We supply axes and handling units to builders of assembly machines. They want a small white SCARA robot arm to bolt into their own cells for picking, placing and light pressing. It will run from our separate cabinet controller (230 V single phase, 1.3 kW).

1. Volume is 1,200 arms a year. The factory cost aim is USD 3,000 an arm, without controller.
2. Reach 450 mm, vertical stroke 240 mm, payload up to 6 kg. The tool also turns about the vertical.
3. The tool must reach every point in plan from 150 to 450 mm from the base axis, through 115° to each side of straight ahead.
4. Speeds: base joint 400°/s, elbow 600°/s, vertical 900 mm/s, tool 2,000°/s. A 25/300/25 mm pick-and-place cycle with 3 kg takes 0.45 s at most.
5. Repeatability in plan is ±0.03 mm.
6. It must press down with 100 N. Design the structure for 160 N at the tool, payload included.
7. With power off the load stays up. An operator can free the tool by hand at the arm.
8. A runaway at full speed with 6 kg ends mechanically, and damages only cheap, replaceable pieces.
9. The customers' pedestals take four M10 bolts, 172 mm across by 140 mm fore and aft. The footprint, with cable entries, is 300 x 225 mm at most.
10. Height above the pedestal is 720 mm at most, and mass 27 kg at most.
11. Tools clamp on a 20 mm h7 end, 25 mm long, with a set screw on a flat 14 mm from the end. A 12 mm hose must pass down to the tool.
12. Two controller cables, 13 and 9 mm thick, enter at the rear. From there, 15 signal lines, two 6 mm and two 4 mm air lines run to the top of the arm. All wiring to the arm is changed with the robot bolted down.
13. IP54. Full duty from 5 to 35 °C.

The designer's answer:

**Two links and no backlash**

The tool end carries 160 N. At full reach that puts 160 x 0.45 = 72 N m of tilt on the base joint, and 160 x 0.25 = 40 N m on the elbow, before the arms' own weight. I split the reach into 200 mm and 250 mm. With the elbow folded to 150° the tool comes in to √(200² + 250² - 2 x 200 x 250 x cos 30°) = 126 mm, inside the 150 mm asked. The outer arm gets the longer share because the nuts, the lift motor, a large pulley and the elbow motor stand in a row in it, with only 5 to 6 mm to each side of that pulley.

Repeatability chooses the reducers. A planetary gearbox with one arc minute of play loses 450 x 0.00029 = 0.13 mm at the tool, twice the 0.06 mm band that ±0.03 mm allows. I take 50 to 1 strain wave units with their own crossed roller bearings: size 25 at the base (51 N m rated, 127 peak) and size 20 at the elbow (33 and 73). With 6 kg and the arm stretched I estimate 3.0 kg m² about the base axis, motor included, so 127 / 3.0 = 42 rad/s², or 460°/s in 0.19 s. The elbow sees about 0.83 kg m², and gets 88 rad/s². The 750 W and 400 W motors turn at 3,830 and 5,750 rpm at 460 and 690°/s, under their 6,000.

The base motor stands upright under its reducer. A motor beside the axis, with a belt, would fill the space behind it, where the plugs, boards and service loops have to lie within the 300 mm footprint.

**One shaft that lifts and turns**

A separate lifting screw beside the tool shaft needs more than 240 mm of screw, a cross arm with a swivel, and a cover round all of its travel. I use one hollow ball screw spline, 20 mm outside and 14 mm inside, so the 12 mm hose passes and only the shaft travels in the open. One nut lifts and the other turns. To turn at constant height, both turn together.

The lead is 20 mm. A 200 W motor drives the screw nut through a 33 to 22 tooth belt: 0.64 N m x 1.5 x 2π / 0.02 m x 0.85 = 256 N rated, against 160 needed. With lift and turn both at full speed this motor runs at 5,540 rpm.

For the turning nut a third strain wave reducer would be the simple answer, but the cost aim rules it out. Two belt stages, 80 to 20 and 72 to 24 teeth, give 12 to 1. The 100 W motor then gives 3.5 N m rated and 10.5 peak at the nut. The last belt pulls 10.5 / 0.0344 = 305 N and may pull 400, which is why it is 20 mm wide.

Holding takes two brakes, since the shaft can sink by turning either nut. The 160 N puts 160 x 0.02 / 2π = 0.51 N m on each. The brakes hold 1.5 x 1.5 = 2.25 N m at the screw nut and 0.32 x 12 = 3.8 N m at the spline nut. One button frees both, so the operator must carry the load. The controller needs two things that aren't in the model yet. While the drives are off, contacts that close without power must short both motors' windings, so that a load let go sinks slowly; sinking speed and lifting effort are to be tested. With the mains off the button is dead, so the controller also needs a 24 V battery of 1.2 Ah on the arm's line. The brakes draw 0.3 + 0.25 = 0.55 A, or 0.28 Ah in half an hour.

The shaft is the soft member. Fully down it hangs 296 mm below its nut. With 6 kg and the elbow's 88 x 0.25 = 22 m/s² the side force is 132 N, and the end bends by about 132 x 296³ / (3 x 205,000 x 5,970) = 0.9 mm until it settles, or more if the load's centre hangs below the shaft's end.

**Castings and cover at 1,200 a year**

Base, inner arm and outer arm frame are gravity die castings in A356. Pressure dies for three pieces of this size would be hard to earn back at this volume, and iron would weigh about 2.7 times as much. The dies ask for draft, one open side and even walls: 9 to 10 mm in the base's flanks, 6 mm walls on a 7 mm floor in the frame. The inner arm is 51 mm high, and ribbed below a 9 mm roof. The frame's elbow and shaft bores are cut in one set-up, so the two axes stay parallel. Two dowels then bring the upper nut over the lower one.

The base reducer's output is held by eight M8 screws on a 42 mm circle. The 72 N m adds 2 x 72,000 / (8 x 21) = 860 N to the worst one. A steel ring under the heads protects the aluminium.

The cover is moulded in PC-ABS with 3 mm walls. All its openings lie in the mould's direction except four tail holes, which are drilled to save a slide.

**Ending a runaway**

The base joint brings 96 J. I expect about 50 J at its stop, as the outer arm swings on with the rest. A polyurethane dog under the inner arm is crushed against an M12 screw head. The elbow brings 60 J but has only 5 mm of height for its stop, too little for plastic. There a steel dog bends the neck of a mild steel pin. Over 6 mm that needs a mean of 10 kN, which relies on the steel hardening as it bends. Dog and pin each come out after one screw. A fall of 6 kg and the shaft through the stroke brings 16 J to a rubber buffer above the upper nut.

**Cables and splash**

A route through the joints would need about 27 mm of bore in both reducers, with their motors moved aside. I arch a conduit from the base's deck to the arm's top instead. It carries 13 leads and tubes, all ending on plugs, lugs or push-in fittings. With its glands loosened, the rear panel slides 90 mm back along the controller's cables, so a hand reaches the connections.

Foam seals, squeezed by a third, close the base's three lids, the shoulder cap and the cover. The turret's mouth must stay open for the upper stop collar. Behind it a rubber lip wipes the shaft, and a pipe of 6 mm bore drains the cup round it.

**Building it**

The base drive is built on its flange and lowered into the base. The elbow drive joins the two arms on the bench, and the pair is screwed to the base reducer from above. The lower nut follows, then the countershaft with its belt looped on, then shaft, upper nut and lift motor as one unit. The tool's motor, the wiring, the cover and the rear panel come last. Slotted plates and two screws tension the long belts.

**Against the brief**

- Volume: the processes suit 1,200 a year. Cost: not costed; quotes have to be added up against the USD 3,000 before release. Gravity dies, belts on the tool axis and drilled cover holes serve it.
- Reach 450 mm and stroke 240 mm: met. Payload 6 kg: met on drive force and holding; bearing lives are to be confirmed.
- Plan area: met for the bare shaft, over a pedestal no larger than the foot, since the shaft sinks 100 mm below the mounting face. At 150 mm its collar clears the foot's corner by 7 mm; wide tools will not. Folded and swung back, the arm can strike its own conduit and the shaft can strike the base; folded to under 143 mm, the lowered shaft's collar meets the foot's front corners. The controller must bar all three zones, which it doesn't yet do in the model: in jogging as in programs, it has to keep the shaft's axis between 150 and 450 mm and within 115° to each side. An arm pushed out of this area by hand may then only be jogged slowly back in. Inside it the outer arm stays over 50 mm from the conduit's lower fitting; how far the conduit leans toward the arm is to be tested.
- Speeds: met by motor speed at 460°/s, 690°/s, 1,100 mm/s and 2,360°/s.
- Cycle and repeatability: to be tested, above all with the shaft down.
- Pressing 100 N: met, 256 N rated. The 160 N structure load is met at the base reducer's output screws: 860 N on the worst one, against about 16 kN of preload in an M8 of class 8.8. The reducers' tilt ratings and the castings' stresses are to be worked out; stiffness is to be tested.
- Power-off hold: met. Hand release: met while the controller's cables are connected and the mains is on; missed with the mains off until the controller has its battery. That can hold both brakes free for half an hour; it is to be checked every year and renewed every three.
- Runaway stops: missed for the tool's rotation, which has no mechanical stop; to be tested on the other three axes. A stop for its two turns needs a dragged ring, so I ask the buyer whether the brake may end that runaway once the drive is cut, as it holds 3.8 N m against the motor's 10.5; how far the tool then turns is to be tested. With the elbow folded, a runaway past the controller's bar can also drive the shaft into the base or the arm into the conduit: missed. The plan area needs 115° at the base joint and, for 150 mm, 143° at the elbow, which together still reach both, so I ask the buyer whether that damage is acceptable. At the elbow, about 1° remains between the expected stop and the nut housing touching the inner arm. A motor that still drives adds 73 x 0.006 / 0.07 = 6 J to the 60, so the bend is to be worked out again with the steel's hardening, and the pin's neck thickened if that degree is used up. The buffer sends an estimated 8 kN through the balls, to be checked against the screw's static rating.
- Bolt pattern: met. Footprint: met, 265 x 200 mm.
- Height: 605 mm with the arm straight. With the arm swung back I estimate the conduit at 645 mm; to be tested.
- Mass: met, 24 kg.
- Tool end: met, 31 mm free. Hose: met, 14 mm bore.
- Cable entries, signal and air lines, wiring change: met, with glands for 13 and 9 mm, and a 15-pin socket, two 6 mm and two 4 mm unions at each end.
- IP54: to be tested; the open turret is the weak point.
- 35 °C at full duty: to be tested. About 75 W at 2.5 W/K gives 30 K, and the motors run 15 K above that: 80 °C, against a slow-down at 85. At 5 °C the drag of cold grease is to be tested.
- Supply: 220 V motors suit it. Their ratings add up to 1,450 W, so 1.3 kW holds only if they do not all peak together; to be tested.

**Open points**

Not yet in the model below:

- Whatever the buyer's two answers on runaways call for: release waits for them.
- The controller's shorting contacts, battery and barred zones: I ask the buyer whether the controller can take them.

design.py (build123d, millimetres) builds the pieces and their assembly, and ends with product, the parts list, where each made piece names the folder of its shop programs. Its other words: bodies: what moves as one, the first standing still; joins: how the copies of a body hold; joints: a tree, each at 0 in the pose drawn; stops: copies that meet at the end of a range; couples: gears, screws, belts and cables; cables: drawn only; order: each copy with the way it comes from, and how far; show: about six seconds of the product at work; stands: false if it is held, hung or bolted down; mounted: what a wall, door or bench holds; yearly: how many are made in a year; spec: the ratings, loads, sizes and flows of such a product; drives: what moves each axis; tools: tool points with their payload; unit: two parts of one bought reducer or screw. Part 1 of 4:

FILE: design.py
"""Four-axis SCARA robot: 450 mm reach, 240 mm stroke, 6 kg. J1 is the z axis, and the arm points to -x."""
import functools
import math
from typing import NamedTuple

from build123d import *


def sin(degrees):
    return math.sin(math.radians(degrees))


def cos(degrees):
    return math.cos(math.radians(degrees))


def tan(degrees):
    return math.tan(math.radians(degrees))


def bolt_circle(d, count, start=0, centre=(0, 0)):
    return [(centre[0] + d / 2 * cos(start + 360 * k / count), centre[1] + d / 2 * sin(start + 360 * k / count)) for k in range(count)]


def both_sides(*points):
    return [(x, side * y) for x, y in points for side in (1, -1)]


def corners(x, y):
    return both_sides((-x, y), (x, y))


class Servo(NamedTuple):
    """An AC servo motor: square flange, its thickness, pilot, bolt circle, screw, shaft, key, and the lengths of body, brake and encoder."""
    side: float
    flange: float
    pilot: float
    pcd: float
    screw: float
    shaft: float
    shaft_l: float
    shoulder: float
    key: float
    body: float
    brake: float
    encoder: float

    @property
    def screws(self):
        return bolt_circle(self.pcd, 4, 45)

    @property
    def journal(self):
        return self.shaft + 2 * SHOULDER_W

    @property
    def end_tapped(self):
        return self.shaft > 2 * END_SCREW

    @property
    def sockets(self):
        """The mouths of the sockets, on the +x side."""
        along = {"power": self.body - SOCKET_FROM_END, "encoder": self.body + self.brake + self.encoder / 2}
        along |= {"brake": self.body + self.brake / 2} if self.brake else {}
        return {kind: rear_face(self.side / 2 + SOCKET_H, -z) for kind, z in along.items()}


class Reducer(NamedTuple):
    """A cup-type strain wave unit with its own crossed roller bearing, and the seal of the motor that drives it."""
    flange_d: float
    flange_t: float
    pcd: float
    spigot: float
    body_d: float
    length: float
    cup_d: float
    output_d: float
    output_pcd: float
    output_screw: float
    seal_d: float

    @property
    def screws(self):
        return bolt_circle(self.pcd, 8, 22.5)

    @property
    def output_screws(self):
        return bolt_circle(self.output_pcd, 8, 22.5)


class Belt(NamedTuple):
    """An endless GT belt round a large pulley on the origin and a small one that lies toward heading."""
    pitch: float
    teeth: int
    width: float
    large: int
    small: int
    heading: float

    def radius(self, teeth):
        return teeth * self.pitch / (2 * math.pi)

    def outside(self, teeth):
        return 2 * (self.radius(teeth) - GT[self.pitch].cord)

    @property
    def centres(self):
        r1, r2, span = self.radius(self.large), self.radius(self.small), self.teeth * self.pitch / 2
        for _ in range(40):
            a = math.asin((r1 - r2) / span)
            span = (self.teeth * self.pitch - math.pi * (r1 + r2) - 2 * a * (r1 - r2)) / (2 * math.cos(a))
        return span

    @property
    def slant(self):
        return math.degrees(math.asin((self.radius(self.large) - self.radius(self.small)) / self.centres))

    @property
    def first_tooth(self):
        """How far along the free run the first tooth lies when a groove of the large pulley points to +x."""
        return self.radius(self.large) * math.radians(90 - self.slant + self.heading) % self.pitch

    @property
    def small_phase(self):
        """The direction in which a groove of the small pulley then points."""
        return self.heading + 90 - self.slant - math.degrees((self.first_tooth - self.centres * cos(self.slant)) / self.radius(self.small))

    def small_at(self, large_at):
        return large_at[0] + self.centres * cos(self.heading), large_at[1] + self.centres * sin(self.heading)


class Tooth(NamedTuple):
    cord: float
    back: float
    height: float
    width: float
    groove_depth: float
    groove_width: float
    tip_r: float


class Pulley(NamedTuple):
    """A timing pulley with a keyway. Its hub points up (way 1) or down (-1); a recess in its other end hides an end screw."""
    belt: Belt
    teeth: int
    bore: float
    key: float
    hub: float
    hub_l: float
    way: int
    set_screw: float = 0
    recess: float = 0

    @property
    def flanged(self):
        return self.teeth == self.belt.small

    @property
    def rim(self):
        """From the belt's middle to each face."""
        return (self.belt.width + PULLEY_PLAY) / 2 + PULLEY_FLANGE * self.flanged

    @property
    def hub_z(self):
        return self.way * (self.rim + self.hub_l / 2)

    @property
    def set_screws(self):
        """How far from the axis the tips stand: on the key along +x, and on the shaft along +y."""
        return [self.bore / 2 + 0.4 * self.key, self.bore / 2] if self.set_screw else []


# Axes
INNER_L, OUTER_L, STROKE = 200, 250, 240
J1_RANGE, J2_RANGE, J4_RANGE = 132, 150, 360
OVERTRAVEL, STOP_PAST = 1, 0.5  # mm and degrees from the end of a range to the first touch of its stop
RATIO, LEAD = 50, 20  # both reducers, and the ball screw

# Shop standards
CLEARANCE = {3: 3.4, 4: 4.5, 5: 5.5, 6: 6.6, 8: 9}
PITCH = {3: 0.5, 4: 0.7, 5: 0.8, 6: 1, 8: 1.25, 12: 1.75}
HEAD = {3: 5.5, 4: 7, 5: 8.5, 6: 10, 8: 13, 12: 18}
PAN_HEAD, BUTTON_HEAD = {3: 5.6, 4: 8}, {3: 5.7, 4: 7.6, 5: 9.5}
HEXAGON_KEY = {3: 2.5, 4: 3, 5: 4, 6: 5, 8: 6, 12: 10}
COUNTERBORE = {4: 7.5, 5: 10, 6: 11, 12: 18.5}
COUNTERSINK = 2.24  # diameters across, ISO 10642
THREAD_DEPTH = {3: 9, 4: 13, 5: 13, 6: 16}  # of blind holes
FIT = 0.03  # a spigot is this much under its H7 seat
LEAD_IN = 0.5
STOCK = 2  # on the machined faces of castings
SHEET, LID_T, PLATE_T, GASKET_T, WASHER_T = 2, 3, 8, 3, 0.8
GASKET_FITTED, GASKET_STOP_D = 2, 8  # closed-cell foam; a steel ring round each screw ends the squeeze at a third
FOAM_T, FOAM_FITTED, FOAM_W = 1.5, 1, 3.1
RUBBER_T, RUBBER_FITTED = 1, 0.8
LID_PLAY, PILOT_PLAY = 0.5, 0.3
PIN, PIN_SINK, PIN_HOLE_DEPTH = (4, 12), 6, 8  # m6 dowels
PIN_PRESS, PIN_PLAY = 0.02, 0.02  # a dowel's hole is reamed this much under size in the casting, and over size in the piece that it locates

# Motors, reducers and belts
J1_SERVO = Servo(80, 8, 70, 90, 6, 19, 30, 13, 6, 82, 0, 22)
J2_SERVO = Servo(60, 7, 50, 70, 5, 14, 30, 13, 5, 70, 0, 22)
J3_SERVO = Servo(60, 7, 50, 70, 5, 14, 30, 13, 5, 54, 30, 22)
J4_SERVO = Servo(40, 5, 30, 46, 4, 8, 25, 6, 3, 48, 26, 20)  # motors of this size are sold with a 3 mm key
PILOT_H, KEY_L, SHOULDER_W, END_SCREW = 3, 16, 1.5, 5
SOCKET_H, SOCKET_FROM_END, PLUG_WALL, PLUG_L, PLUG_NOSE = 5, 11, 2, 9, 4
PLUG_NOSES = {"power": (14, 8), "encoder": (10, 9.5), "brake": (6, 11)}  # each is too wide or too high for the other two sockets
J1_GEAR = Reducer(107, 10, 96, 72, 86, 46, 63.5, 63, 42, 8, 35)
J2_GEAR = Reducer(93, 8, 82, 60, 72, 38, 50.8, 50, 32, 6, 28)
J1_TORQUE, J2_TORQUE = (51, 127), (33, 73)  # N m, rated and peak
GEAR_SCREW, SPIGOT_H, OUTPUT_PROUD, BEARING_W, WAVE_FACE, RETAINER_T = 5, 4, 3, 16, 10, 2.5
ADAPTER_T, SEAL_W, SEAL_LIP, SEAL_GRIP, HUB_ROOM = 21, 7, 2, 1.4, 44  # between a motor's face and its reducer
CORD, GLAND_DEPTH, GLAND_WIDTH = 1.5, 1.15, 2.1  # the O-ring round a spigot, and its recess
GT = {5: Tooth(0.57, 1.3, 1.93, 3, 1.98, 3.1, 0.4), 3: Tooth(0.38, 0.9, 1.14, 1.8, 1.17, 1.86, 0.25)}  # the teeth fill their grooves; round flanks
J3_BELT = Belt(5, 68, 9, 33, 22, 0)
J4_BELT = Belt(3, 167, 20, 72, 24, 6)  # pulls 305 N at the peak torque, and may pull 400; 11 teeth in mesh
J4_MOTOR_BELT = Belt(3, 91, 9, 80, 20, -90)  # pulls 100 N, and may pull 180
PULLEY_HUB_L, PULLEY_FLANGE, PULLEY_PLAY = 7, 1.2, 1.3  # hubs and bores are made to order

# Base, from the table up
BASE_R, BASE_BACK, BASE_H, BASE_DRAFT = 75, 157, 161, 0.5
BASE_TAPER = 3.6  # each flank is drawn in toward the back, which leaves room for the rear bolts' washers
BASE_WALL, BACK_WALL, DECK_T, CORE_DRAFT, CORE_BLEND = 9, 12, 21, 1, 3
FOOT_FRONT, FOOT_BACK, FOOT_W, FOOT_T, FOOT_CORNER, FOOT_BLEND = -78, 160, 200, 11, 12, 4
TABLE_HOLES = both_sides((-40, 86), (100, 86))  # table face: 140 x 172 for M10 bolts
TABLE_HOLE, SPOT_D, SPOT_DEPTH = 12, 22, 1  # for ISO 7089 washers
TABLE_PINS, TABLE_PIN = both_sides((30, 90)), 6  # reamed H7 for two dowel pins in the table
BASE_RIB_X, BASE_RIB_Y, BASE_RIB_R, EARTH_Z, EARTH_SPOT = 50, 59, 5, 14, 12  # two ribs, one with an earth screw in its foot
BASE_EARTH = (BASE_RIB_X, BASE_RIB_Y)
PANEL_Z, REAR_WINDOW, PANEL, PANEL_UP, PANEL_SEAT, PANEL_CORNER = 83, (102, 102), (132, 140), 4, 153.3, 8
PANEL_SCREWS, PANEL_THREAD = [(y, PANEL_UP + z) for y in (-59, 0, 59) for z in (-63, 0, 63) if y or z], 11
BOTTOM_DEPTH, BOTTOM_LAP, BOTTOM_EAR = 6.7, 4.5, 7.2
BOTTOM_R = BASE_R + BASE_H * tan(BASE_DRAFT) - BASE_WALL + BOTTOM_LAP
BOTTOM_SCREWS = both_sides((BOTTOM_R * cos(150), BOTTOM_R * sin(150)), *[(x, BOTTOM_R - BASE_TAPER * x / (BASE_BACK - 20)) for x in (30, 125)])
FLANGE_D, FLANGE_T, FLANGE_HUB, FLANGE_WELL, FLANGE_SINK = 150, 12, 120, 13, 6.5
FLANGE_PCD, FLANGE_PLAY = 135, 0.1  # the hub leads the flange in and carries the O-ring
FLANGE_SCREWS = bolt_circle(FLANGE_PCD, 6, 30)
FLANGE_PINS = bolt_circle(FLANGE_PCD, 3)[1:]  # two dowels fit one way only, and tie the zero slot to the base within 0.01 degrees
CONDUIT_X, CONDUIT_D = 123, 33  # over the conduit's corrugations
HATCH_AT, HATCH, HATCH_WINDOW, HATCH_CORNER = (121, 0), (59, 106), (40, 76), 8  # the harness comes out through it
HATCH_T, HATCH_THREAD = 5, 12
HATCH_SCREWS = both_sides((99, 45), (143, 45))  # button heads in front; the flush heads behind
FITTING_D, FITTING_H, FITTING_HEX, FITTING_THREAD, FITTING_THREAD_L, FITTING_BORE = 46, 32, 7, 32, 12, 27

# Hard stops, for a run-away at full speed with 6 kg. What is bent or crushed in one is renewed.
# J1 brings 96 J. Its stop takes 50 J of them, since the outer arm swings on about J2 with the rest: a polyurethane dog on a cast lug meets the head
# of a screw on 180 mm2, and is crushed by 6 mm under 11 kN. The arm would reach the conduit's fitting after 8.5 mm.
STOP_SCREW, J1_STOP_R, J1_STOP_SINK = 12, 85, 1
DOG_AT, DOG, DOG_H, DOG_LUG, DOG_LUG_H, DOG_SCREW = (-88, 0), (22, 54), 14, (16, 26), 10, 5
LUG_CORNER, LUG_PLAY = 2.5, 0.2
# J2 brings 60 J. A steel dog on two dowels meets the head of a mild steel pin, whose tapered neck bends in a pocket of the inner arm: 6 mm under 14 kN,
# to 155.5 degrees. The nut housing would reach the inner arm at 156.6. The pin's foot presses its seat with 115 MPa, each dowel the frame with 145.
J2_STOP_R, J2_DOG_W, J2_DOG_H, STOP_HEAD, STOP_HEAD_L, STOP_DOME = 70, 17, 5, 18, 10, (10, 1.5)
STOP_FOOT, STOP_FOOT_PLAY, STOP_NECK, STOP_NECK_L, STOP_NECK_R = 26, 0.05, (14.5, 11), 16, 2
J2_STOP_BOSS, STOP_POCKET, STOP_SEAL_GRIP = 42, (35, 6), 4  # a foam ring fills the pocket round the head
J2_DOG_SCREW, J2_DOG_PIN, J2_DOG_PIN_ANGLE = 5, (8, 12), 13
DOG_END, DOG_REACH = Vector(-DOG_AT[0], (DOG[1] - DOG[0]) / 2), (HEAD[STOP_SCREW] + DOG[0]) / 2
J1_STOP_ANGLE = 180 - J1_RANGE - STOP_PAST - math.degrees(math.atan2(DOG_END.Y, DOG_END.X)
    + math.acos((DOG_END.length ** 2 + J1_STOP_R ** 2 - DOG_REACH ** 2) / (2 * DOG_END.length * J1_STOP_R)))
J2_DOG_ANGLE = 180 - J2_RANGE - STOP_PAST - math.degrees(math.asin(STOP_HEAD / 2 / J2_STOP_R))  # to each side
J1_STOPS = both_sides((J1_STOP_R * cos(J1_STOP_ANGLE), J1_STOP_R * sin(J1_STOP_ANGLE)))
J2_STOP, J2_DOG_AT = (J2_STOP_R - INNER_L, 0), (-J2_STOP_R, 0)
J2_DOG_PINS = both_sides((-J2_STOP_R * cos(J2_DOG_PIN_ANGLE), J2_STOP_R * sin(J2_DOG_PIN_ANGLE)))

# Zeros: a 4 mm gauge strip slides into the facing slots of J1, and into those of J2. The tool's flat is set square to the housing's flat for J4,
# and the shaft's end by a depth gauge from the housing's end for J3.
ZERO_W, ZERO_DEPTH, J1_ZERO_R, J2_ZERO_R = 4, 2, 51, 45  # each slot runs outward from this radius

# The leads in the conduit and their diameters: ten in a ring round three
RING_LEADS = {"24 V": 4, "J3 encoder": 4.5, "J3 power": 5.5, "air 4 left": 4, "air 6 left": 6, "air 6 right": 6, "air 4 right": 4, "J4 encoder": 4.5,
    "J4 power": 5.5, "earth": 3}
CORE_LEADS = {"J2 power": 5.5, "user": 5.5, "J2 encoder": 4.5}
LEADS = RING_LEADS | CORE_LEADS
LANE_CIRCLE, CORE_CIRCLE, LANE_WEB, INSERT_Z, INSERT_T = 20.4, 7.4, 1.6, 4, 8
J1_POWER_D, EARTH_D = 6.5, 3.6  # in the base

# Rear panel, across and up from the middle of its window
GLAND_THREAD, GLAND_AF, GLAND_H = 25, 28, 30
GLANDS = {"power": ((21, -30), 13), "signal": ((-21, -30), 9)}
REAR_AIR = {6: [(42, 41), (-42, 41)], 4: [(42, 19), (-42, 19)]}
AIR_THREAD, AIR_OUT, AIR_IN = {6: 12, 4: 10}, 12, 14
AIR_CORD, AIR_GLAND = 1, (1.4, 0.75)  # an O-ring lies in a recess under each union's hexagon
REAR_DSUB, PANEL_EARTHS, STUD_L, LOCK_WASHER = (0, 30), [(-14, 2), (14, 2)], 10, (4.1, 7.6, 0.9)
DSUB_PITCH, DSUB_SHELL, DSUB_CUTOUT, JACK_HOLE, JACK_STUD = 33.3, (27.5, 10.7), (28.8, 11.6), 3.2, 10  # D-sub shell size A, 15 pins, front mounted
DSUB_FRAME, DSUB_CORNER = (43, 19), 5  # the socket's sealing frame and its gasket lap the cut-out by 3.7
DSUB_IN, USER_PLUG, USER_PLUG_L = 6, (18, 6), 6  # a header on the socket's back takes the harness's plug

# On the bottom plate
BOARD_T, STANDOFF_D, STANDOFF_L, BOARD_HOLE = 1.6, 4.2, 8, 3.2
ENCODER_BOARD_AT, ENCODER_BOARD, ENCODER_BOARD_HOLES = (114, -23.5), (56, 72), corners(23.5, 31.5)
ENCODER_PLUGS, CELL_PLUGS, TRUNK_PLUG, ARM_PLUG = [(-13, 14), (13, 14), (-13, -9), (13, -9)], [(-9, -30), (9, -30)], (0, 2.5), (16, -16.5)
HOLDER_AT, HOLDER, HOLDER_HOLES, CELL_Y, CELL = (112, 39.5), (58, 40, 13), [(-18, 0), (18, 0)], 11, (14.5, 50.5)
BLOCK_AT, BLOCK, BLOCK_HOLES, BLOCK_PITCH = (72, 6), (16, 50, 20), both_sides((0, 30)), 12

# Inner arm, from its underside on J1; radii at the elbow and at the shoulder
ARM_Z, ARM_H, ARM_EDGE = 176, 51, 3
ARM_BOTTOM, ARM_CREASE, ARM_TOP, CREASE_Z = (52.5, 58), (61, 63.5), (56, 56), (20, 36)
ARM_POCKET, ARM_ROOF, ARM_WEB, ARM_RIB, ARM_RIB_X, ARM_DRAFT = (44, 48), 9, 7, 6, -100, 2
GEAR_ROOM, OUTPUT_SEAT, SCREW_SPOT, PRESSURE_RING_T = 4, 2, 48, 2
CAP_D, CAP_WELL, CAP_SCREWS = 96, 74, bolt_circle(85, 4, 45)
UNDER_LAP, UNDER_SCREWS = 4, both_sides((-229, 29), (-173, 38), (-107, 40))
KEY_HOLE = 8  # in the under cover, below each of the J2 output's screws
ELBOW_DRAIN, DRAIN_D = (-INNER_L - 33, 0), 4  # through the floor round the J2 reducer, and through the under cover

# Outer arm, from J2; the frame from its underside, the cover from the seam
FRAME_Z, FRAME_H, FRAME_DRAFT, FRAME_EDGE = 233, 54, 1, 2
NOSE_X, NOSE_R, WAIST_X, WAIST_R, HALF_W, TAIL_X, TAIL_CORNER = -243, 52, -75, 300, 65, 53, 30
FLANK = math.degrees(math.atan2(HALF_W, WAIST_X - NOSE_X) - math.asin(NOSE_R / math.hypot(HALF_W, WAIST_X - NOSE_X)))
ELBOW_BOSS_D, ELBOW_BOSS_H, NOSE_BOSS_X, NOSE_BOSS_D, NOSE_BOSS_H = 100, 4.5, -251.5, 83, 9
FRAME_WALL, FLOOR_T, GEAR_PAD, TRAY_DRAFT, RIM_H, RIM_PLAY, POST_R, POST_IN = 6, 7, 10, 1.5, 6, 0.4, 6.5, 10.5
COVER_H, COVER_WALL, COVER_DRAFT, COVER_EDGE = 149, 3, 1.2, 7
ROOF_X, ROOF_R, ROOF_SLOPE = -87, 230, 33.5
BEVEL, BEVEL_LEAN = [(-285, 19), (-166, 115), (-50, 151)], 25
TUCK_X, TUCK, TUCK_CORNER, STEP_Z, STEP_RISE, STEP_LEAN, HAUNCH_IN = -30, 4, 36, 29, 14, 45, 0.2  # the tail is drawn in above a slanted step
TURRET_D, TURRET_H, TURRET_DRAFT, TURRET_MOUTH, TURRET_ROOT, TURRET_BLEND = 62, 144, 1.8, 43.5, 52, 2
TURRET_WELL, TURRET_SINK, TURRET_HOLE = 57, 2, 3.8  # hides the heads of the cover's three front screws
TUBE_D, TUBE_WALL, TUBE_SCREWS = 55, 5, bolt_circle(50, 3, 60)
WINDOW_X, WINDOW, WINDOW_CORNER, WELL_D, WELL_DEPTH = -32, (122, 72), 8, 10, 3
GUTTER, GUTTER_DRAFT = (120, 48), 20  # level with the user panel, it runs out of the window onto the roof's slope
TAIL_SCREWS = [(y, z) for y in (-13, 13) for z in (19, 119)]
RATING_Z, RATING, RATING_T, RATING_SCREWS = 33.5, (60, 37), 0.8, corners(25, 13.5)  # the plate under these heads


def half_width(x):
    return HALF_W - max(WAIST_X - x, 0) * tan(FLANK)


def posts(*places):
    return both_sides(*[(x, round(half_width(x) - POST_IN, 1)) for x in places])


NUT_PLATE_SCREWS, J3_PLATE_SCREWS, J4_SLIDE_SCREWS = posts(-226, -198), posts(-171, -131), posts(-105, -43)
NUT_PLATE_PINS = posts(-212)  # bring the screw nut over the spline nut
ROOF_SCREWS, PILLARS, BRACKET_SCREWS, FRAME_EARTH = both_sides((-30, 48)), both_sides((-14, 51)), both_sides((38, 42)), posts(22)[0]
ACCESSORY_HOLES = NUT_PLATE_SCREWS[2:] + J3_PLATE_SCREWS + J4_SLIDE_SCREWS[:2]  # M4, under the posts

# Shaft and nuts
SHAFT_AT = (-OUTER_L, 0)
SHAFT_D, SHAFT_L, SHAFT_Z, SHAFT_BORE = 20, 438, 140, 14  # tool end: 20 h7 with a 1 mm flat
TOOL_FLAT, TOOL_FLAT_Z, TOOL_FLAT_L, TOOL_DIMPLE = 1, 8, 12, 3
TRACK_R, TRACK_DEPTH, TRACKS = 1.5, 0.6, 4
# A fall of 6 kg through the stroke brings 16 J: the cap buffer gives 4 mm under 11 kN, 8 of which the screw nut and the rotor send through the balls.
# An overrun at 1100 mm/s brings 13.5 J with these two: upward, the buffers on the shaft give 4 mm under 8.5 kN, against the spline nut that turns with them.
# Each collar bears on a snap ring with 175 MPa at most, and its recess keeps the ring in its groove.
COLLAR_D, COLLAR_H, COLLAR_SLIT, COLLAR_SCREW, COLLAR_SCREW_X, COLLAR_SEAT, COLLAR_TURN, SHAFT_STUB = 41, 12, 1.5, 5, -15, 5, 30, 4
SNAP_WIRE, SNAP_GAP, SNAP_PLAY = 2, 4, 0.2  # DIN 7993 A20, in a round groove half as deep as the wire
BUFFER_D, BUFFER_T, BUFFERS, BUFFER_GRIP, BUFFER_ROOM = 36, 6, 2, 0.6, 44  # 90 Shore A; the room is for their bulge
CAP_BUFFER_D, CAP_BUFFER_H, CAP_BUFFER_BORE, CAP_BUFFER_FALL, WIPER_LIP = 37, 10.5, 22.5, 0.5, (0.8, 2)  # 90 Shore A
NUT_CAP_BORE, CAP_BUFFER_SINK, GLUE_PLAY, WEEP = 21.5, 1, 0.1, (4, 1)
# The turret's drain: a pipe leaves the nut cap 10 mm under the wiper's lip, and falls 80 mm inside both belts and through the frame's floor; it carries
# over 1 l/min. The gap round it is the frame's own outlet, and too narrow for a 1 mm wire.
PIPE_D, PIPE_BORE, PIPE_HEADING, PIPE_SEAT, PIPE_LEG, PIPE_BEND, PIPE_PROUD, PIPE_HOLE, PIPE_NOTCH = 8, 6, -12, 12, 14, 16, 1, 9.5, 11
HOUSING_D, HOUSING_H, HOUSING_FLAT, SLEEVE_D, SLEEVE_H = 80, 16, 32, 50, 25
HOUSING_BORE, HOUSING_ROOM, HOUSING_SINK, HOUSING_LAND = 39, 14, 5, 0.3
NUT_FLANGE, NUT_FLANGE_T, NUT_RING, NUT_RING_L, NUT_PCD, NUT_D, NUT_NOSE, NUT_SPIGOT = 72, 6, 56, 21, 64, 44, 38, 26
SPLINE_RING_DOWN, SPLINE_NUT_DOWN, SPLINE_NUT_UP, SCREW_NUT_DOWN = 8, 28, 19, 20  # from each flange's lower face
SPLINE_SCREWS, NUT_SCREWS, PULLEY_SCREWS = bolt_circle(NUT_PCD, 4, 45), bolt_circle(NUT_PCD, 6, 30), bolt_circle(36, 6)
SPLINE_PULLEY_W, SCREW_PULLEY_W, PULLEY_SINK = 21, 12, 4.5
PIPE_AT = bolt_circle(NUT_FLANGE + 2 * (PIPE_LEG - PIPE_SEAT + PIPE_BEND), 1, PIPE_HEADING)[0]  # where the pipe falls, from the shaft

# Drives on the frame's deck
J3_AT = J3_BELT.small_at(SHAFT_AT)
COUNTER_AT = J4_BELT.small_at(SHAFT_AT)
J4_AT = J4_MOTOR_BELT.small_at(COUNTER_AT)
NUT_PLATE_R, PLATE_EAR, SLOT_W, SLOT_TRAVEL = 41, 6.5, 5, 2
SLIDE_EAR = 5.5  # from a slot to its plate's edge: a plate that floats on its screws stays clear of the cover
J3_PLATE_X, J4_SLIDE_X, PLATE_EDGE = (-181, -118), (-113, -35), 4
JACK_Y, JACK_STEP, JACK_HEAD = 41, (5, 31), 2.8  # the slide's tension screw; a step in the J3 plate's corner leaves its head and nut open to spanners
CARTRIDGE_D, CARTRIDGE_LIP, CARTRIDGE_FLANGE, CARTRIDGE_FLANGE_T, CARTRIDGE_MOUTH = 38, 2, 54, 7, 28
CARTRIDGE_SCREWS = bolt_circle(46, 3, 90)
# Two 6201 bearings, 21 apart: 330 N of belt tension puts 650 N on the lower one, which lasts 20,000 h at full speed. The upper one stands half in the slide.
BALL_BEARING, BEARING_LANDS, BEARING_GAP, BEARING_RISE = (12, 32, 10), (18.4, 19), 11, 6.5
COUNTER_END, COUNTER_COLLAR, COUNTER_KEY, COUNTER_KEY_L, COUNTER_HUB, SEAT_TIGHT = 10, 16, 3, 12, 16, 0.01
END_WASHER_D, END_RECESS, END_GAP = 12, (13, RETAINER_T + 4), 0.5  # each end screw draws its pulley against a bearing's inner ring; the recess takes washer and head
J4_PLATE_T, J4_PLATE_WINGS, J4_STANDOFF, J4_STANDOFF_SCREWS, J4_HUB_ROOM = 6, (72, 25), (10, 18, 15), both_sides((0, 5)), 26
J4_STANDOFFS = [(-30, 0), (30, 0)]
J4_PLATE_SCREWS = [(x, y) for x, _ in J4_STANDOFFS for _, y in J4_STANDOFF_SCREWS]

# Conduit bracket with the user panel
BEND_R, LEG_W, BRACKET_FOOT_W, PANEL_LAP, PILLAR_AF, PILLAR_STUD, PILLAR_EAR = 2, 42, 12, 4, 8, 10, 5.5
USER_T, USER_PLAY = 3, 1
TOP_AIR = {6: both_sides((-82, 10)), 4: both_sides((-56, 10))}
TOP_DSUB, BUTTON_AT, LAMP_AT, BUTTON_D, LAMP_D = (-38, 0), (-25, 26), (-69, 25), 12, 10
CLINCH_HOLE, CLINCH_NUT = 5.4, (7.9, 2, 0.9)  # M4 self-clinching nut: outside, height, shank
BRAKE_BOARD_Z, BRAKE_BOARD, BRAKE_BOARD_HOLES = 96, (44, 48), [(-15, -19.5), (15, -19.5), (0, 19.5)]
BRAKE_PLUGS = {"supply": (0, 10), "J3 brake": (-6, -12), "J4 brake": (6, -12), "button": (-15, 3), "lamp": (-15, 11)}

# Heights above the table that follow from the stacks
J1_GEAR_Z = BASE_H + FLANGE_T - FLANGE_WELL
J2_GEAR_Z = FRAME_Z + GEAR_PAD + J2_GEAR.flange_t
J1_SEAT, J2_SEAT = J1_GEAR_Z + J1_GEAR.length - ARM_Z, J2_GEAR_Z - J2_GEAR.length - ARM_Z
HATCH_Z = BASE_H - HATCH_T - GASKET_FITTED
SEAM_Z, DECK_Z = FRAME_Z + FRAME_H + FOAM_FITTED, FRAME_Z + FRAME_H + RIM_H
USER_Z = SEAM_Z + COVER_H - WELL_DEPTH - COVER_WALL
USER_FACE_Z, PILLAR_L = USER_Z + USER_T, USER_Z - SHEET - DECK_Z
SPLINE_Z, SCREW_NUT_Z = FRAME_Z - NOSE_BOSS_H, DECK_Z + PLATE_T
LOWER_BUFFER_Z = SPLINE_Z - SPLINE_NUT_DOWN - OVERTRAVEL - BUFFERS * BUFFER_T
UPPER_COLLAR_Z = SHAFT_Z + SHAFT_L - SHAFT_STUB - COLLAR_H
SNAP_UP = COLLAR_H - SNAP_WIRE / 2 - SNAP_PLAY  # from the face of a collar that meets its buffer
SNAP_ZS = [LOWER_BUFFER_Z - SNAP_UP, UPPER_COLLAR_Z + SNAP_UP]
NUT_CAP_Z, NUT_CAP_TOP = SCREW_NUT_Z + NUT_FLANGE_T, UPPER_COLLAR_Z - STROKE - OVERTRAVEL
NUT_CAP_T = NUT_CAP_TOP - NUT_CAP_Z
CAP_BUFFER_SEAT = NUT_CAP_T - CAP_BUFFER_H
PIPE_UP = CAP_BUFFER_SEAT + (CAP_BUFFER_SINK + PIPE_BORE) / 2  # the bottom of its bore lies just under the floor round the buffer
PIPE_DROP = NUT_CAP_Z + PIPE_UP - FRAME_Z + PIPE_PROUD
TUBE_Z = NUT_CAP_TOP + RUBBER_FITTED
TUBE_L = SEAM_Z + TURRET_H - TURRET_SINK - COVER_WALL - RUBBER_FITTED - TUBE_Z
BEARING_STACK = 2 * BALL_BEARING[2] + BEARING_GAP
BEARING_Z = DECK_Z + BEARING_RISE - BEARING_STACK
J4_PLATE_Z = DECK_Z + PLATE_T + J4_STANDOFF[2]

# Pulleys and the heights of their belts; each butts on a shoulder or a bearing
J3_PULLEY = Pulley(J3_BELT, J3_BELT.small, J3_SERVO.shaft, J3_SERVO.key, 27, PULLEY_HUB_L, 1, set_screw=4)
J4_PULLEY = Pulley(J4_MOTOR_BELT, J4_MOTOR_BELT.small, J4_SERVO.shaft, J4_SERVO.key, 19, PULLEY_HUB_L, -1, set_screw=4)
J3_BELT_Z = DECK_Z + PLATE_T - J3_SERVO.shoulder - J3_PULLEY.hub_l - J3_PULLEY.rim
J4_BELT_Z = SPLINE_Z + SPLINE_NUT_UP + SPLINE_PULLEY_W / 2
J4_MOTOR_BELT_Z = J4_PLATE_Z + J4_PLATE_T - J4_SERVO.shoulder - J4_PULLEY.rim
PINION = Pulley(J4_BELT, J4_BELT.small, COUNTER_END, COUNTER_KEY, COUNTER_HUB, 0, 1, recess=END_RECESS[1])
PINION = PINION._replace(hub_l=BEARING_Z - J4_BELT_Z - PINION.rim)
COUNTER_PULLEY = Pulley(J4_MOTOR_BELT, J4_MOTOR_BELT.large, COUNTER_END, COUNTER_KEY, COUNTER_HUB, 0, -1)
COUNTER_PULLEY = COUNTER_PULLEY._replace(hub_l=J4_MOTOR_BELT_Z - COUNTER_PULLEY.rim - BEARING_Z - BEARING_STACK)
COUNTER_Z = J4_BELT_Z - PINION.rim + PINION.recess + END_GAP
COUNTER_L = J4_MOTOR_BELT_Z + COUNTER_PULLEY.rim - END_GAP - COUNTER_Z

UP = (Align.CENTER, Align.CENTER, Align.MIN)
DOWN = (Align.CENTER, Align.CENTER, Align.MAX)


# Features that many pieces share

def level(z):
    return Plane.XY.offset(z)


def holes(plane, points, d, depth):
    """Holes that go into the work against the plane's normal."""
    with BuildSketch(plane) as mouths:
        with Locations(*points):
            Circle(d / 2)
    extrude(mouths.sketch, amount=-depth, mode=Mode.SUBTRACT)


def tapped(plane, points, d):
    holes(plane, points, d, THREAD_DEPTH[d])


def underside(z):
    """Looks down, and keeps the x of the piece."""
    return Plane((0, 0, z), x_dir=(1, 0, 0), z_dir=(0, 0, -1))


def rear_face(x, z, lean=0):
    """Looks to +x, with y across and z up; it leans forward by lean."""
    return Plane((x, 0, z), x_dir=(0, 1, 0), z_dir=(cos(lean), 0, sin(lean)))


def countersinks(z, points, d):
    with Locations(*[(x, y, z) for x, y in points]):
        CounterSinkHole(CLEARANCE[d] / 2, COUNTERSINK * d / 2, counter_sink_angle=90)


def slots(plane, runs, width, depth):
    """Slots with round ends, each between two points."""
    with BuildSketch(plane) as mouths:
        add([wrap([(*start, width / 2), (*end, width / 2)]) for start, end in runs])
    extrude(mouths.sketch, amount=-depth, mode=Mode.SUBTRACT)


def section(points):
    """The half section of a turned piece, from (diameter, z) corners; a third number chamfers that corner."""
    outline = []
    for before, (d, z, *edge), after in zip(points[-1:] + points[:-1], points, points[1:] + points[:1]):
        here = Vector(d / 2, z)
        ends = [here + (Vector(other[0] / 2, other[1]) - here).normalized() * edge[0] for other in (before, after)] if edge else [here]
        outline += [(end.X, end.Y) for end in ends]
    return outline


def turned(points, mode=Mode.ADD):
    with BuildSketch(Plane.XZ) as half:
        with BuildLine():
            Polyline(*section(points), close=True)
        make_face()
    revolve(half.sketch, Axis.Z, mode=mode)


def wrap(circles):
    """The outline that a band takes round circles (x, y, r), listed anticlockwise."""
    def touch(a, b):
        return math.degrees(math.atan2(b[1] - a[1], b[0] - a[0]) - math.acos((a[2] - b[2]) / math.dist(a[:2], b[:2])))

    def on(circle, angle):
        return circle[0] + circle[2] * cos(angle), circle[1] + circle[2] * sin(angle)

    with BuildSketch() as plan:
        with BuildLine():
            for before, here, after in zip(circles[-1:] + circles[:-1], circles, circles[1:] + circles[:1]):
                start, end = touch(before, here), touch(here, after)
                CenterArc(here[:2], here[2], start, (end - start) % 360)
                Line(on(here, end), on(after, end))
        make_face()
    return plan.sketch


def inset(sketch, by):
    return Face(sketch.face().outer_wire().offset_2d(-by)) if by else sketch.face()


def eased(face, r):
    """The face with its outer corners rounded, or with a negative r its inner ones."""
    return inset(inset(face, r), -r)


def drafted(face, z, depth, draft, blend=0):
    """A body that narrows from z over depth (negative: downward), with its far edge rounded."""
    with BuildPart() as body:
        with BuildSketch(level(z)) as mouth:
            add(face)
        extrude(mouth.sketch, amount=depth, taper=draft)
        if blend:
            fillet(body.edges().group_by(Axis.Z)[-1 if depth > 0 else 0], blend)
    return body.part


def boss(d, at, z, height, foot):
    """A cast boss that stands on the level z (negative height: hangs from it), with a fillet at its foot."""
    way = math.copysign(1, height)
    with BuildPart() as body:
        extrude(disc(d + 2 * foot + 1, at).moved(Pos(Z=z)), amount=3, dir=(0, 0, -way))
        add(drafted(disc(d, at), z, height, 2))
        fillet(body.edges().filter_by(GeomType.CIRCLE).filter_by_position(Axis.Z, z - 0.01, z + 0.01).sort_by(SortBy.RADIUS)[0], foot)
    return body.part


def disc(d, at=(0, 0)):
    with BuildSketch() as plan:
        with Locations(at):
            Circle(d / 2)
    return plan.sketch


def rounded(size, corner, at=(0, 0)):
    with BuildSketch() as plan:
        with Locations(at):
            RectangleRounded(*size, corner)
    return plan.sketch


def shifted(points, by):
    return [(x + by[0], y + by[1]) for x, y in points]


def flat(plan, thickness):
    with BuildPart() as sheet:
        extrude(plan, amount=thickness, dir=(0, 0, 1))
    return sheet.part


# Base

def base_plan(r, back, corner):
    return wrap([(0, 0, r), *[(back - corner, side * (r - BASE_TAPER - corner), corner) for side in (-1, 1)]])


@functools.cache
def base_room():
    """What the core of the die forms."""
    plan, rib_z, deck_z = base_plan(BOTTOM_R - BOTTOM_LAP, BASE_BACK + STOCK - BACK_WALL, 10), EARTH_Z - STOCK, BASE_H - DECK_T
    with BuildSketch() as ribbed:
        add(inset(plan, EARTH_Z * tan(CORE_DRAFT)))
        add([wrap([(BASE_RIB_X, side * BASE_RIB_Y, BASE_RIB_R), (BASE_RIB_X, side * BASE_R, BASE_RIB_R)]) for side in (1, -1)], mode=Mode.SUBTRACT)
    with BuildPart() as room:
        add(drafted(plan, -STOCK, EARTH_Z, CORE_DRAFT))
        add(drafted(eased(ribbed.sketch, 7), rib_z, deck_z - rib_z, CORE_DRAFT, CORE_BLEND))
        for opening in (disc(FLANGE_HUB - 2 * STOCK), rounded(HATCH_WINDOW, HATCH_CORNER, HATCH_AT)):
            add(drafted(opening, deck_z - 1, DECK_T + STOCK + 1, 2))
    return room.part


def lid_outline(size, corner, at, play=0):
    return rounded((size[0] + 2 * play, size[1] + 2 * play), corner + play, at)


def panel_outline(play=0):
    return lid_outline(PANEL, PANEL_CORNER, (0, PANEL_UP), play)


def hatch_outline(play=0):
    return lid_outline(HATCH, HATCH_CORNER, HATCH_AT, play)


def base_window(reach):
    """What the slide of the die forms: the rear panel's recess, and the opening behind it."""
    with BuildPart() as window:
        with BuildSketch(rear_face(PANEL_SEAT, PANEL_Z)):
            RectangleRounded(*REAR_WINDOW, PANEL_CORNER)
        extrude(amount=-2 * BACK_WALL, taper=2)
        with BuildSketch(rear_face(PANEL_SEAT + reach, PANEL_Z)):
            add(panel_outline(2 * LID_PLAY + reach * tan(2)))
        extrude(amount=-reach, taper=2)
    return window.part


@functools.cache
def base_casting():
    spread = (BASE_H - FOOT_T) * tan(BASE_DRAFT)
    foot = rounded((FOOT_BACK - FOOT_FRONT, FOOT_W), FOOT_CORNER, ((FOOT_BACK + FOOT_FRONT) / 2, 0))
    with BuildPart() as base:
        extrude(inset(foot, -2 * FOOT_BLEND).moved(Pos(Z=-STOCK)), amount=FOOT_T + STOCK, dir=(0, 0, 1))
        add(drafted(base_plan(BASE_R + spread, BASE_BACK + spread, 3), FOOT_T, BASE_H + STOCK - FOOT_T, BASE_DRAFT))
        fillet(base.faces().filter_by(Plane.XY).sort_by(Axis.Z)[1].inner_wires()[0].edges(), FOOT_BLEND)
        with BuildSketch(level(-STOCK)) as table:  # the foot's edge trims the blend at nose and back
            add(inset(foot, -3 * FOOT_BLEND))
        trim = extrude(table.sketch, amount=FOOT_T + FOOT_BLEND + STOCK + 1, mode=Mode.PRIVATE)
        add(trim - drafted(foot, -STOCK, 2 * FOOT_T, 1.5), mode=Mode.SUBTRACT)
        add(base_room(), mode=Mode.SUBTRACT)
        add(base_window(10), mode=Mode.SUBTRACT)
    return base.part


def bottom_plan(play=0):
    with BuildSketch() as plan:
        add(base_plan(BOTTOM_R + play, BASE_BACK + 2 - BACK_WALL + BOTTOM_LAP + play, 12 + play))
        with Locations(*BOTTOM_SCREWS):
            Circle(BOTTOM_EAR + play)
    return eased(plan.sketch, play - 6)


def make_base():
    with BuildPart() as base:
        add(base_casting())
        split(bisect_by=level(0), keep=Keep.TOP)
        split(bisect_by=level(BASE_H), keep=Keep.BOTTOM)
        holes(level(BASE_H), [(0, 0)], FLANGE_HUB, DECK_T + STOCK)
        holes(level(BASE_H), [(0, 0)], FLANGE_HUB + 2 * GLAND_WIDTH, GLAND_DEPTH)
        tapped(level(BASE_H), FLANGE_SCREWS, 6)
        holes(level(BASE_H), FLANGE_PINS, PIN[0] - PIN_PRESS, PIN_HOLE_DEPTH)
        holes(level(BASE_H), J1_STOPS, COUNTERBORE[STOP_SCREW], J1_STOP_SINK)
        holes(level(BASE_H), J1_STOPS, STOP_SCREW, DECK_T)
        extrude(hatch_outline(LID_PLAY).moved(Pos(Z=HATCH_Z)), amount=BASE_H - HATCH_Z, mode=Mode.SUBTRACT)
        holes(level(HATCH_Z), HATCH_SCREWS, 4, HATCH_THREAD)
        holes(level(FOOT_T + FOOT_BLEND), TABLE_HOLES, SPOT_D, FOOT_BLEND + SPOT_DEPTH)
        holes(level(FOOT_T), TABLE_HOLES, TABLE_HOLE, FOOT_T)
        holes(level(FOOT_T), TABLE_PINS, TABLE_PIN, FOOT_T)
        extrude(bottom_plan(LID_PLAY), amount=BOTTOM_DEPTH, dir=(0, 0, 1), mode=Mode.SUBTRACT)
        tapped(underside(BOTTOM_DEPTH), BOTTOM_SCREWS, 4)
        holes(level(EARTH_Z), [BASE_EARTH], EARTH_SPOT, STOCK + 1)
        tapped(level(EARTH_Z + THREAD_DEPTH[4]), [BASE_EARTH], 4)
        holes(rear_face(PANEL_SEAT, PANEL_Z), PANEL_SCREWS, 4, PANEL_THREAD)
    return base.part


def perforated(outline, *patterns):
    """A flat outline less patterns of (points, diameter)."""
    with BuildSketch() as plan:
        add(outline)
        for points, d in patterns:
            with Locations(*points):
                Circle(d / 2, mode=Mode.SUBTRACT)
    return plan.sketch


def dsub_screws(at, turn=0):
    return bolt_circle(DSUB_PITCH, 2, turn, at)


def rear_panel_plan():
    with BuildSketch() as plan:
        add(perforated(panel_outline(), (PANEL_SCREWS, CLEARANCE[4]), ([at for at, _ in GLANDS.values()], GLAND_THREAD + 0.2),
            *[(REAR_AIR[tube], AIR_THREAD[tube] + 0.2) for tube in REAR_AIR]))
        add(rounded(DSUB_CUTOUT, 2.5, REAR_DSUB), mode=Mode.SUBTRACT)
    return plan.sketch


def make_rear_panel():
    with BuildPart() as panel:
        extrude(rear_panel_plan(), amount=SHEET)
        holes(level(SHEET), dsub_screws(REAR_DSUB), JACK_HOLE, SHEET)
        holes(level(SHEET), PANEL_EARTHS, 4, SHEET)
    return panel.part


def rear_gasket_plan():
    with BuildSketch() as plan:
        add(perforated(panel_outline(), (PANEL_SCREWS, GASKET_STOP_D)))
        RectangleRounded(*REAR_WINDOW, PANEL_CORNER, mode=Mode.SUBTRACT)
    return plan.sketch


def make_rear_gasket():
    return flat(rear_gasket_plan(), GASKET_T)


def make_hatch():
    """Lies flush in the deck, and carries the conduit."""
    with BuildPart() as hatch:
        extrude(hatch_outline(), amount=HATCH_T)
        holes(level(HATCH_T), [(CONDUIT_X, 0)], FITTING_THREAD, HATCH_T)
        holes(level(HATCH_T), HATCH_SCREWS[:2], CLEARANCE[4], HATCH_T)
        countersinks(HATCH_T, HATCH_SCREWS[2:], 4)
    return hatch.part


def hatch_gasket_plan():
    return perforated(hatch_outline() - rounded(HATCH_WINDOW, HATCH_CORNER, HATCH_AT), (HATCH_SCREWS, GASKET_STOP_D))


def make_hatch_gasket():
    return flat(hatch_gasket_plan(), GASKET_T)


BOTTOM_STANDOFFS = shifted(ENCODER_BOARD_HOLES, ENCODER_BOARD_AT) + shifted(HOLDER_HOLES, HOLDER_AT) + shifted(BLOCK_HOLES, BLOCK_AT)


def bottom_plate_plan():
    return perforated(bottom_plan(), (BOTTOM_SCREWS, CLEARANCE[4]))


def make_bottom_plate():
    with BuildPart() as plate:
        extrude(bottom_plate_plan(), amount=SHEET, dir=(0, 0, 1))
        holes(level(SHEET), BOTTOM_STANDOFFS, STANDOFF_D, SHEET)
    return plate.part


def bottom_gasket_plan():
    with BuildSketch() as plan:
        add(perforated(bottom_plan(), (BOTTOM_SCREWS, GASKET_STOP_D)))
        add(base_plan(BOTTOM_R - BOTTOM_EAR, BASE_BACK - BACK_WALL, 5), mode=Mode.SUBTRACT)
    return plan.sketch


def make_bottom_gasket():
    return flat(bottom_gasket_plan(), GASKET_T)

def adapter_bore(servo, gear):
    """From the reducer's face down to the motor's: O-ring recess, spigot seat, grease room, seal seat and motor pilot."""
    gland, seal = gear.spigot + 2 * GLAND_WIDTH, PILOT_H + SEAL_W
    steps = [(gland, ADAPTER_T), (gland, ADAPTER_T - GLAND_DEPTH), (gear.spigot, ADAPTER_T - GLAND_DEPTH, 0.3), (gear.spigot, ADAPTER_T - SPIGOT_H - 0.5),
        (HUB_ROOM, ADAPTER_T - SPIGOT_H - 0.5),
             (HUB_ROOM, seal + SEAL_LIP), (gear.seal_d - 5, seal + SEAL_LIP), (gear.seal_d - 5, seal), (gear.seal_d, seal), (gear.seal_d, PILOT_H + 0.5, LEAD_IN),
             (servo.pilot, PILOT_H + 0.5), (servo.pilot, 0, LEAD_IN)]
    return steps


FLANGE_SEAT = ADAPTER_T + FLANGE_WELL - FLANGE_T
FLANGE_TOP = ADAPTER_T + FLANGE_WELL
FLANGE_SECTION = [(FLANGE_HUB - FLANGE_PLAY, 0, 1), (FLANGE_HUB - FLANGE_PLAY, FLANGE_SEAT), (FLANGE_D, FLANGE_SEAT, LEAD_IN), (FLANGE_D, FLANGE_TOP, LEAD_IN),
                  (J1_GEAR.flange_d + 1.5, FLANGE_TOP, LEAD_IN), (J1_GEAR.flange_d + 1.5, ADAPTER_T), *adapter_bore(J1_SERVO, J1_GEAR)]


J1_ZERO_SLOT, J2_ZERO_SLOT = ((J1_ZERO_R, 0), (FLANGE_D / 2 + ZERO_W, 0)), ((0, J2_ZERO_R), (0, HALF_W))


def make_j1_flange():
    """Carries the J1 motor below and the reducer above; z = 0 is the motor's face."""
    with BuildPart() as flange:
        turned(FLANGE_SECTION)
        with Locations(*[(x, y, FLANGE_TOP) for x, y in FLANGE_SCREWS]):
            CounterBoreHole(CLEARANCE[6] / 2, COUNTERBORE[6] / 2, FLANGE_SINK)
        tapped(level(ADAPTER_T), J1_GEAR.screws, GEAR_SCREW)
        tapped(underside(0), J1_SERVO.screws, J1_SERVO.screw)
        holes(level(FLANGE_TOP), FLANGE_PINS, PIN[0] + PIN_PLAY, FLANGE_T)
        slots(level(FLANGE_TOP), [J1_ZERO_SLOT], ZERO_W, ZERO_DEPTH)
    return flange.part


def retainer_section(servo):
    return [(CLEARANCE[END_SCREW], 0), (servo.shaft + 7, 0), (servo.shaft + 7, RETAINER_T, LEAD_IN), (CLEARANCE[END_SCREW], RETAINER_T)]


def make_retainer(servo):
    """Holds a wave generator against the shoulder of the motor's shaft."""
    with BuildPart() as washer:
        turned(retainer_section(servo))
    return washer.part


# Inner arm

def arm_ring(radii, heights):
    """The inner arm's outline in a plane that climbs from the elbow's tip to the shoulder's."""
    elbow, shoulder = radii
    lean = math.degrees(math.asin((shoulder - elbow) / INNER_L))

    def on(centre, r, angle):
        x = centre + r * cos(angle)
        return x, r * sin(angle), heights[0] + (heights[1] - heights[0]) * (x + INNER_L + elbow) / (INNER_L + elbow + shoulder)

    with BuildLine() as ring:
        ThreePointArc(on(-INNER_L, elbow, 90 + lean), on(-INNER_L, elbow, 180), on(-INNER_L, elbow, 270 - lean))
        Line(on(-INNER_L, elbow, 270 - lean), on(0, shoulder, 270 - lean))
        ThreePointArc(on(0, shoulder, 270 - lean), on(0, shoulder, 0), on(0, shoulder, 90 + lean))
        Line(on(0, shoulder, 90 + lean), on(-INNER_L, elbow, 90 + lean))
    return ring.wire()


def arm_pockets():
    """The underside between ribs and bosses; the first face lies under the elbow."""
    with BuildSketch() as plan:
        add(wrap([(-INNER_L, 0, ARM_POCKET[0]), (0, 0, ARM_POCKET[1])]))
        Circle(J1_GEAR.body_d / 2 + 2 * ARM_RIB, mode=Mode.SUBTRACT)
        with Locations((ARM_RIB_X, 0)):
            Rectangle(ARM_RIB, 3 * ARM_POCKET[1], mode=Mode.SUBTRACT)
        with Locations((-INNER_L / 2, 0)):
            Rectangle(INNER_L, ARM_RIB, mode=Mode.SUBTRACT)
        add(rounded((DOG[0], DOG_LUG[1] + 2 * STOCK + 2), 5, DOG_AT), mode=Mode.SUBTRACT)
        add(disc(J2_STOP_BOSS, J2_STOP), mode=Mode.SUBTRACT)
        with Locations((-INNER_L, 0)):
            Circle(ARM_POCKET[0] + ARM_RIB, mode=Mode.SUBTRACT)
            Circle(ARM_POCKET[0])
        with Locations(*UNDER_SCREWS):
            Circle(POST_R + 1, mode=Mode.SUBTRACT)
    return [eased(face, 4.5) for face in plan.faces().sort_by(Axis.X) if face.area > 100]


def dog_lug():
    return rounded(DOG_LUG, LUG_CORNER, DOG_AT)


@functools.cache
def inner_arm_casting():
    elbow, *bays = arm_pockets()
    with BuildPart() as arm:
        add(Solid.make_loft([arm_ring(ARM_BOTTOM, (-STOCK, -STOCK)), arm_ring(ARM_CREASE, CREASE_Z), arm_ring(ARM_TOP, (ARM_H, ARM_H))], ruled=True))
        fillet(arm.edges().group_by(Axis.Z)[-1], ARM_EDGE)
        add(drafted(elbow, -STOCK, J2_SEAT - ARM_WEB, ARM_DRAFT, 2.5), mode=Mode.SUBTRACT)
        for bay in bays:
            add(drafted(bay, -STOCK, ARM_H - ARM_ROOF + STOCK, ARM_DRAFT, 2), mode=Mode.SUBTRACT)
        add(drafted(disc(J1_GEAR.body_d), -STOCK, J1_SEAT - OUTPUT_SEAT, ARM_DRAFT, 3), mode=Mode.SUBTRACT)
        add(drafted(disc(CAP_WELL - 2 * STOCK), ARM_H, J1_SEAT + ARM_WEB + STOCK - ARM_H, ARM_DRAFT, 3), mode=Mode.SUBTRACT)
        add(drafted(disc(J2_GEAR.body_d, (-INNER_L, 0)), ARM_H, J2_SEAT + OUTPUT_SEAT + STOCK - ARM_H, ARM_DRAFT, 3), mode=Mode.SUBTRACT)
        add(drafted(disc(STOP_FOOT - 2 * STOCK, J2_STOP), -STOCK, ARM_H - ARM_ROOF + STOCK, ARM_DRAFT, 3), mode=Mode.SUBTRACT)
        add(drafted(inset(dog_lug(), -1.5), -STOCK, -DOG_LUG_H, ARM_DRAFT))
    return arm.part


def under_cover_outline(play=0):
    edge, corner = ARM_POCKET[0] + UNDER_LAP + play, 7 + play
    ear = edge + 2 - corner
    return wrap([(-INNER_L, 0, edge), (ARM_RIB_X - 6, -ear, corner), (ARM_RIB_X - 6, ear, corner)])


def make_inner_arm():
    elbow = [(-INNER_L, 0)]
    with BuildPart() as arm:
        add(inner_arm_casting())
        split(bisect_by=level(0), keep=Keep.TOP)
        extrude(dog_lug(), amount=DOG_LUG_H, dir=(0, 0, -1))
        # shoulder: the reducer stands in the arm, and its output is screwed from above
        holes(underside(0), [(0, 0)], J1_GEAR.body_d + GEAR_ROOM, J1_SEAT - OUTPUT_SEAT)
        holes(underside(0), [(0, 0)], J1_GEAR.output_d, J1_SEAT)
        holes(level(ARM_H), [(0, 0)], CAP_WELL, ARM_H - J1_SEAT - ARM_WEB)
        holes(level(ARM_H), [(0, 0)], CAP_D + 2 * LID_PLAY, LID_T)
        holes(level(ARM_H - LID_T), [(0, 0)], CAP_WELL + 2 * FOAM_W, FOAM_FITTED)
        holes(level(ARM_H), J1_GEAR.output_screws, CLEARANCE[J1_GEAR.output_screw], ARM_H)
        tapped(level(ARM_H - LID_T), CAP_SCREWS, 3)
        # elbow: the reducer hangs in the arm, and its output is screwed from below
        holes(level(ARM_H), elbow, J2_GEAR.body_d + GEAR_ROOM, ARM_H - J2_SEAT - OUTPUT_SEAT)
        holes(level(ARM_H), elbow, J2_GEAR.output_d, ARM_H - J2_SEAT)
        holes(underside(0), elbow, SCREW_SPOT, J2_SEAT - ARM_WEB)
        holes(level(ARM_H), shifted(J2_GEAR.output_screws, elbow[0]), CLEARANCE[J2_GEAR.output_screw], ARM_H)
        with BuildPart(mode=Mode.SUBTRACT):  # lead-ins of both seats
            with Locations((0, 0, J1_SEAT - OUTPUT_SEAT)):
                Cone(J1_GEAR.output_d / 2 + LEAD_IN, J1_GEAR.output_d / 2, LEAD_IN, align=UP)
            with Locations((-INNER_L, 0, J2_SEAT + OUTPUT_SEAT)):
                Cone(J2_GEAR.output_d / 2, J2_GEAR.output_d / 2 + LEAD_IN, LEAD_IN, align=DOWN)
        holes(level(ARM_H), [ELBOW_DRAIN], DRAIN_D, ARM_H)
        holes(level(ARM_H), [J2_STOP], *STOP_POCKET)
        holes(level(ARM_H), [J2_STOP], STOP_FOOT, ARM_H)
        with Locations((*J2_STOP, ARM_H - STOP_POCKET[1])):
            Cone(STOP_FOOT / 2, STOP_FOOT / 2 + LEAD_IN, LEAD_IN, align=DOWN, mode=Mode.SUBTRACT)
        tapped(underside(-DOG_LUG_H), [DOG_AT], DOG_SCREW)
        slots(underside(0), [J1_ZERO_SLOT], ZERO_W, ZERO_DEPTH)
        slots(level(ARM_H), [shifted(J2_ZERO_SLOT, elbow[0])], ZERO_W, ZERO_DEPTH)
        extrude(under_cover_outline(LID_PLAY), amount=LID_T, dir=(0, 0, 1), mode=Mode.SUBTRACT)
        tapped(underside(LID_T), UNDER_SCREWS, 3)
    return arm.part


def pressure_ring_plan(gear):
    width = HEAD[gear.output_screw] + 3
    return perforated(disc(gear.output_pcd + width), ([(0, 0)], gear.output_pcd - width), (gear.output_screws, CLEARANCE[gear.output_screw]))


def make_pressure_ring(gear):
    """Spreads the force of a reducer's output screws over the casting."""
    return flat(pressure_ring_plan(gear), PRESSURE_RING_T)


def make_lid(outline, screws):
    with BuildPart() as lid:
        extrude(outline, amount=LID_T, dir=(0, 0, 1))
        countersinks(LID_T, screws, 3)
    return lid.part


def make_shoulder_cap():
    return make_lid(disc(CAP_D), CAP_SCREWS)


def cap_seal_plan():
    return disc(CAP_WELL + 2 * FOAM_W) - disc(CAP_WELL)


def make_cap_seal():
    return flat(cap_seal_plan(), FOAM_T)


def under_cover_plan():
    return perforated(under_cover_outline(), ([ELBOW_DRAIN], DRAIN_D), (shifted(J2_GEAR.output_screws, (-INNER_L, 0)), KEY_HOLE))


def make_under_cover():
    return make_lid(under_cover_plan(), UNDER_SCREWS + [J2_STOP])


def stop_dog_plan():
    with BuildSketch() as plan:
        SlotOverall(DOG[1], DOG[0], rotation=90)
    return plan.sketch


def make_stop_dog():
    """A cap over the lug under the inner arm; z = 0 lies on the arm."""
    with BuildPart() as dog:
        extrude(stop_dog_plan(), amount=DOG_H, dir=(0, 0, 1))
        extrude(inset(rounded(DOG_LUG, LUG_CORNER), -LUG_PLAY / 2), amount=DOG_LUG_H, dir=(0, 0, 1), mode=Mode.SUBTRACT)
        countersinks(DOG_H, [(0, 0)], DOG_SCREW)
    return dog.part


def j2_dog_plan():
    with BuildSketch() as plan:
        with BuildLine():
            inner, outer = [CenterArc((0, 0), J2_STOP_R + way * J2_DOG_W / 2, 180 - J2_DOG_ANGLE, 2 * J2_DOG_ANGLE) for way in (-1, 1)]
            for end in (0, 1):
                Line(inner @ end, outer @ end)
        make_face()
        fillet(plan.vertices(), LUG_CORNER)
    return plan.sketch


def make_j2_stop():
    """The dog of J2; z = 0 lies on the frame."""
    with BuildPart() as dog:
        extrude(j2_dog_plan(), amount=J2_DOG_H, dir=(0, 0, 1))
        holes(level(J2_DOG_H), J2_DOG_PINS, J2_DOG_PIN[0] + PIN_PLAY, J2_DOG_H)
        countersinks(J2_DOG_H, [J2_DOG_AT], J2_DOG_SCREW)
    return dog.part


STOP_PIN_L = ARM_H - LID_T + J2_DOG_H
STOP_NECK_Z = (STOP_PIN_L - STOP_HEAD_L - STOP_NECK_L, STOP_PIN_L - STOP_HEAD_L)
STOP_PIN_SECTION = [(0, 0), (STOP_FOOT - STOP_FOOT_PLAY, 0, 1), (STOP_FOOT - STOP_FOOT_PLAY, STOP_NECK_Z[0], LEAD_IN), (STOP_HEAD, STOP_NECK_Z[0]),
    (STOP_HEAD, STOP_PIN_L - STOP_DOME[1]), (STOP_DOME[0], STOP_PIN_L), (0, STOP_PIN_L)]


def make_stop_pin():
    """Stands on the under cover in a bore of the inner arm, and lifts out when its one screw is undone."""
    with BuildPart() as pin:
        turned(STOP_PIN_SECTION)
        turned([*zip(STOP_NECK, STOP_NECK_Z), *[(STOP_FOOT, z) for z in STOP_NECK_Z[::-1]]], Mode.SUBTRACT)
        fillet(pin.edges().filter_by(GeomType.CIRCLE).filter_by(lambda edge: round(2 * edge.radius, 2) in STOP_NECK), STOP_NECK_R)
        tapped(underside(0), [(0, 0)], 3)
    return pin.part
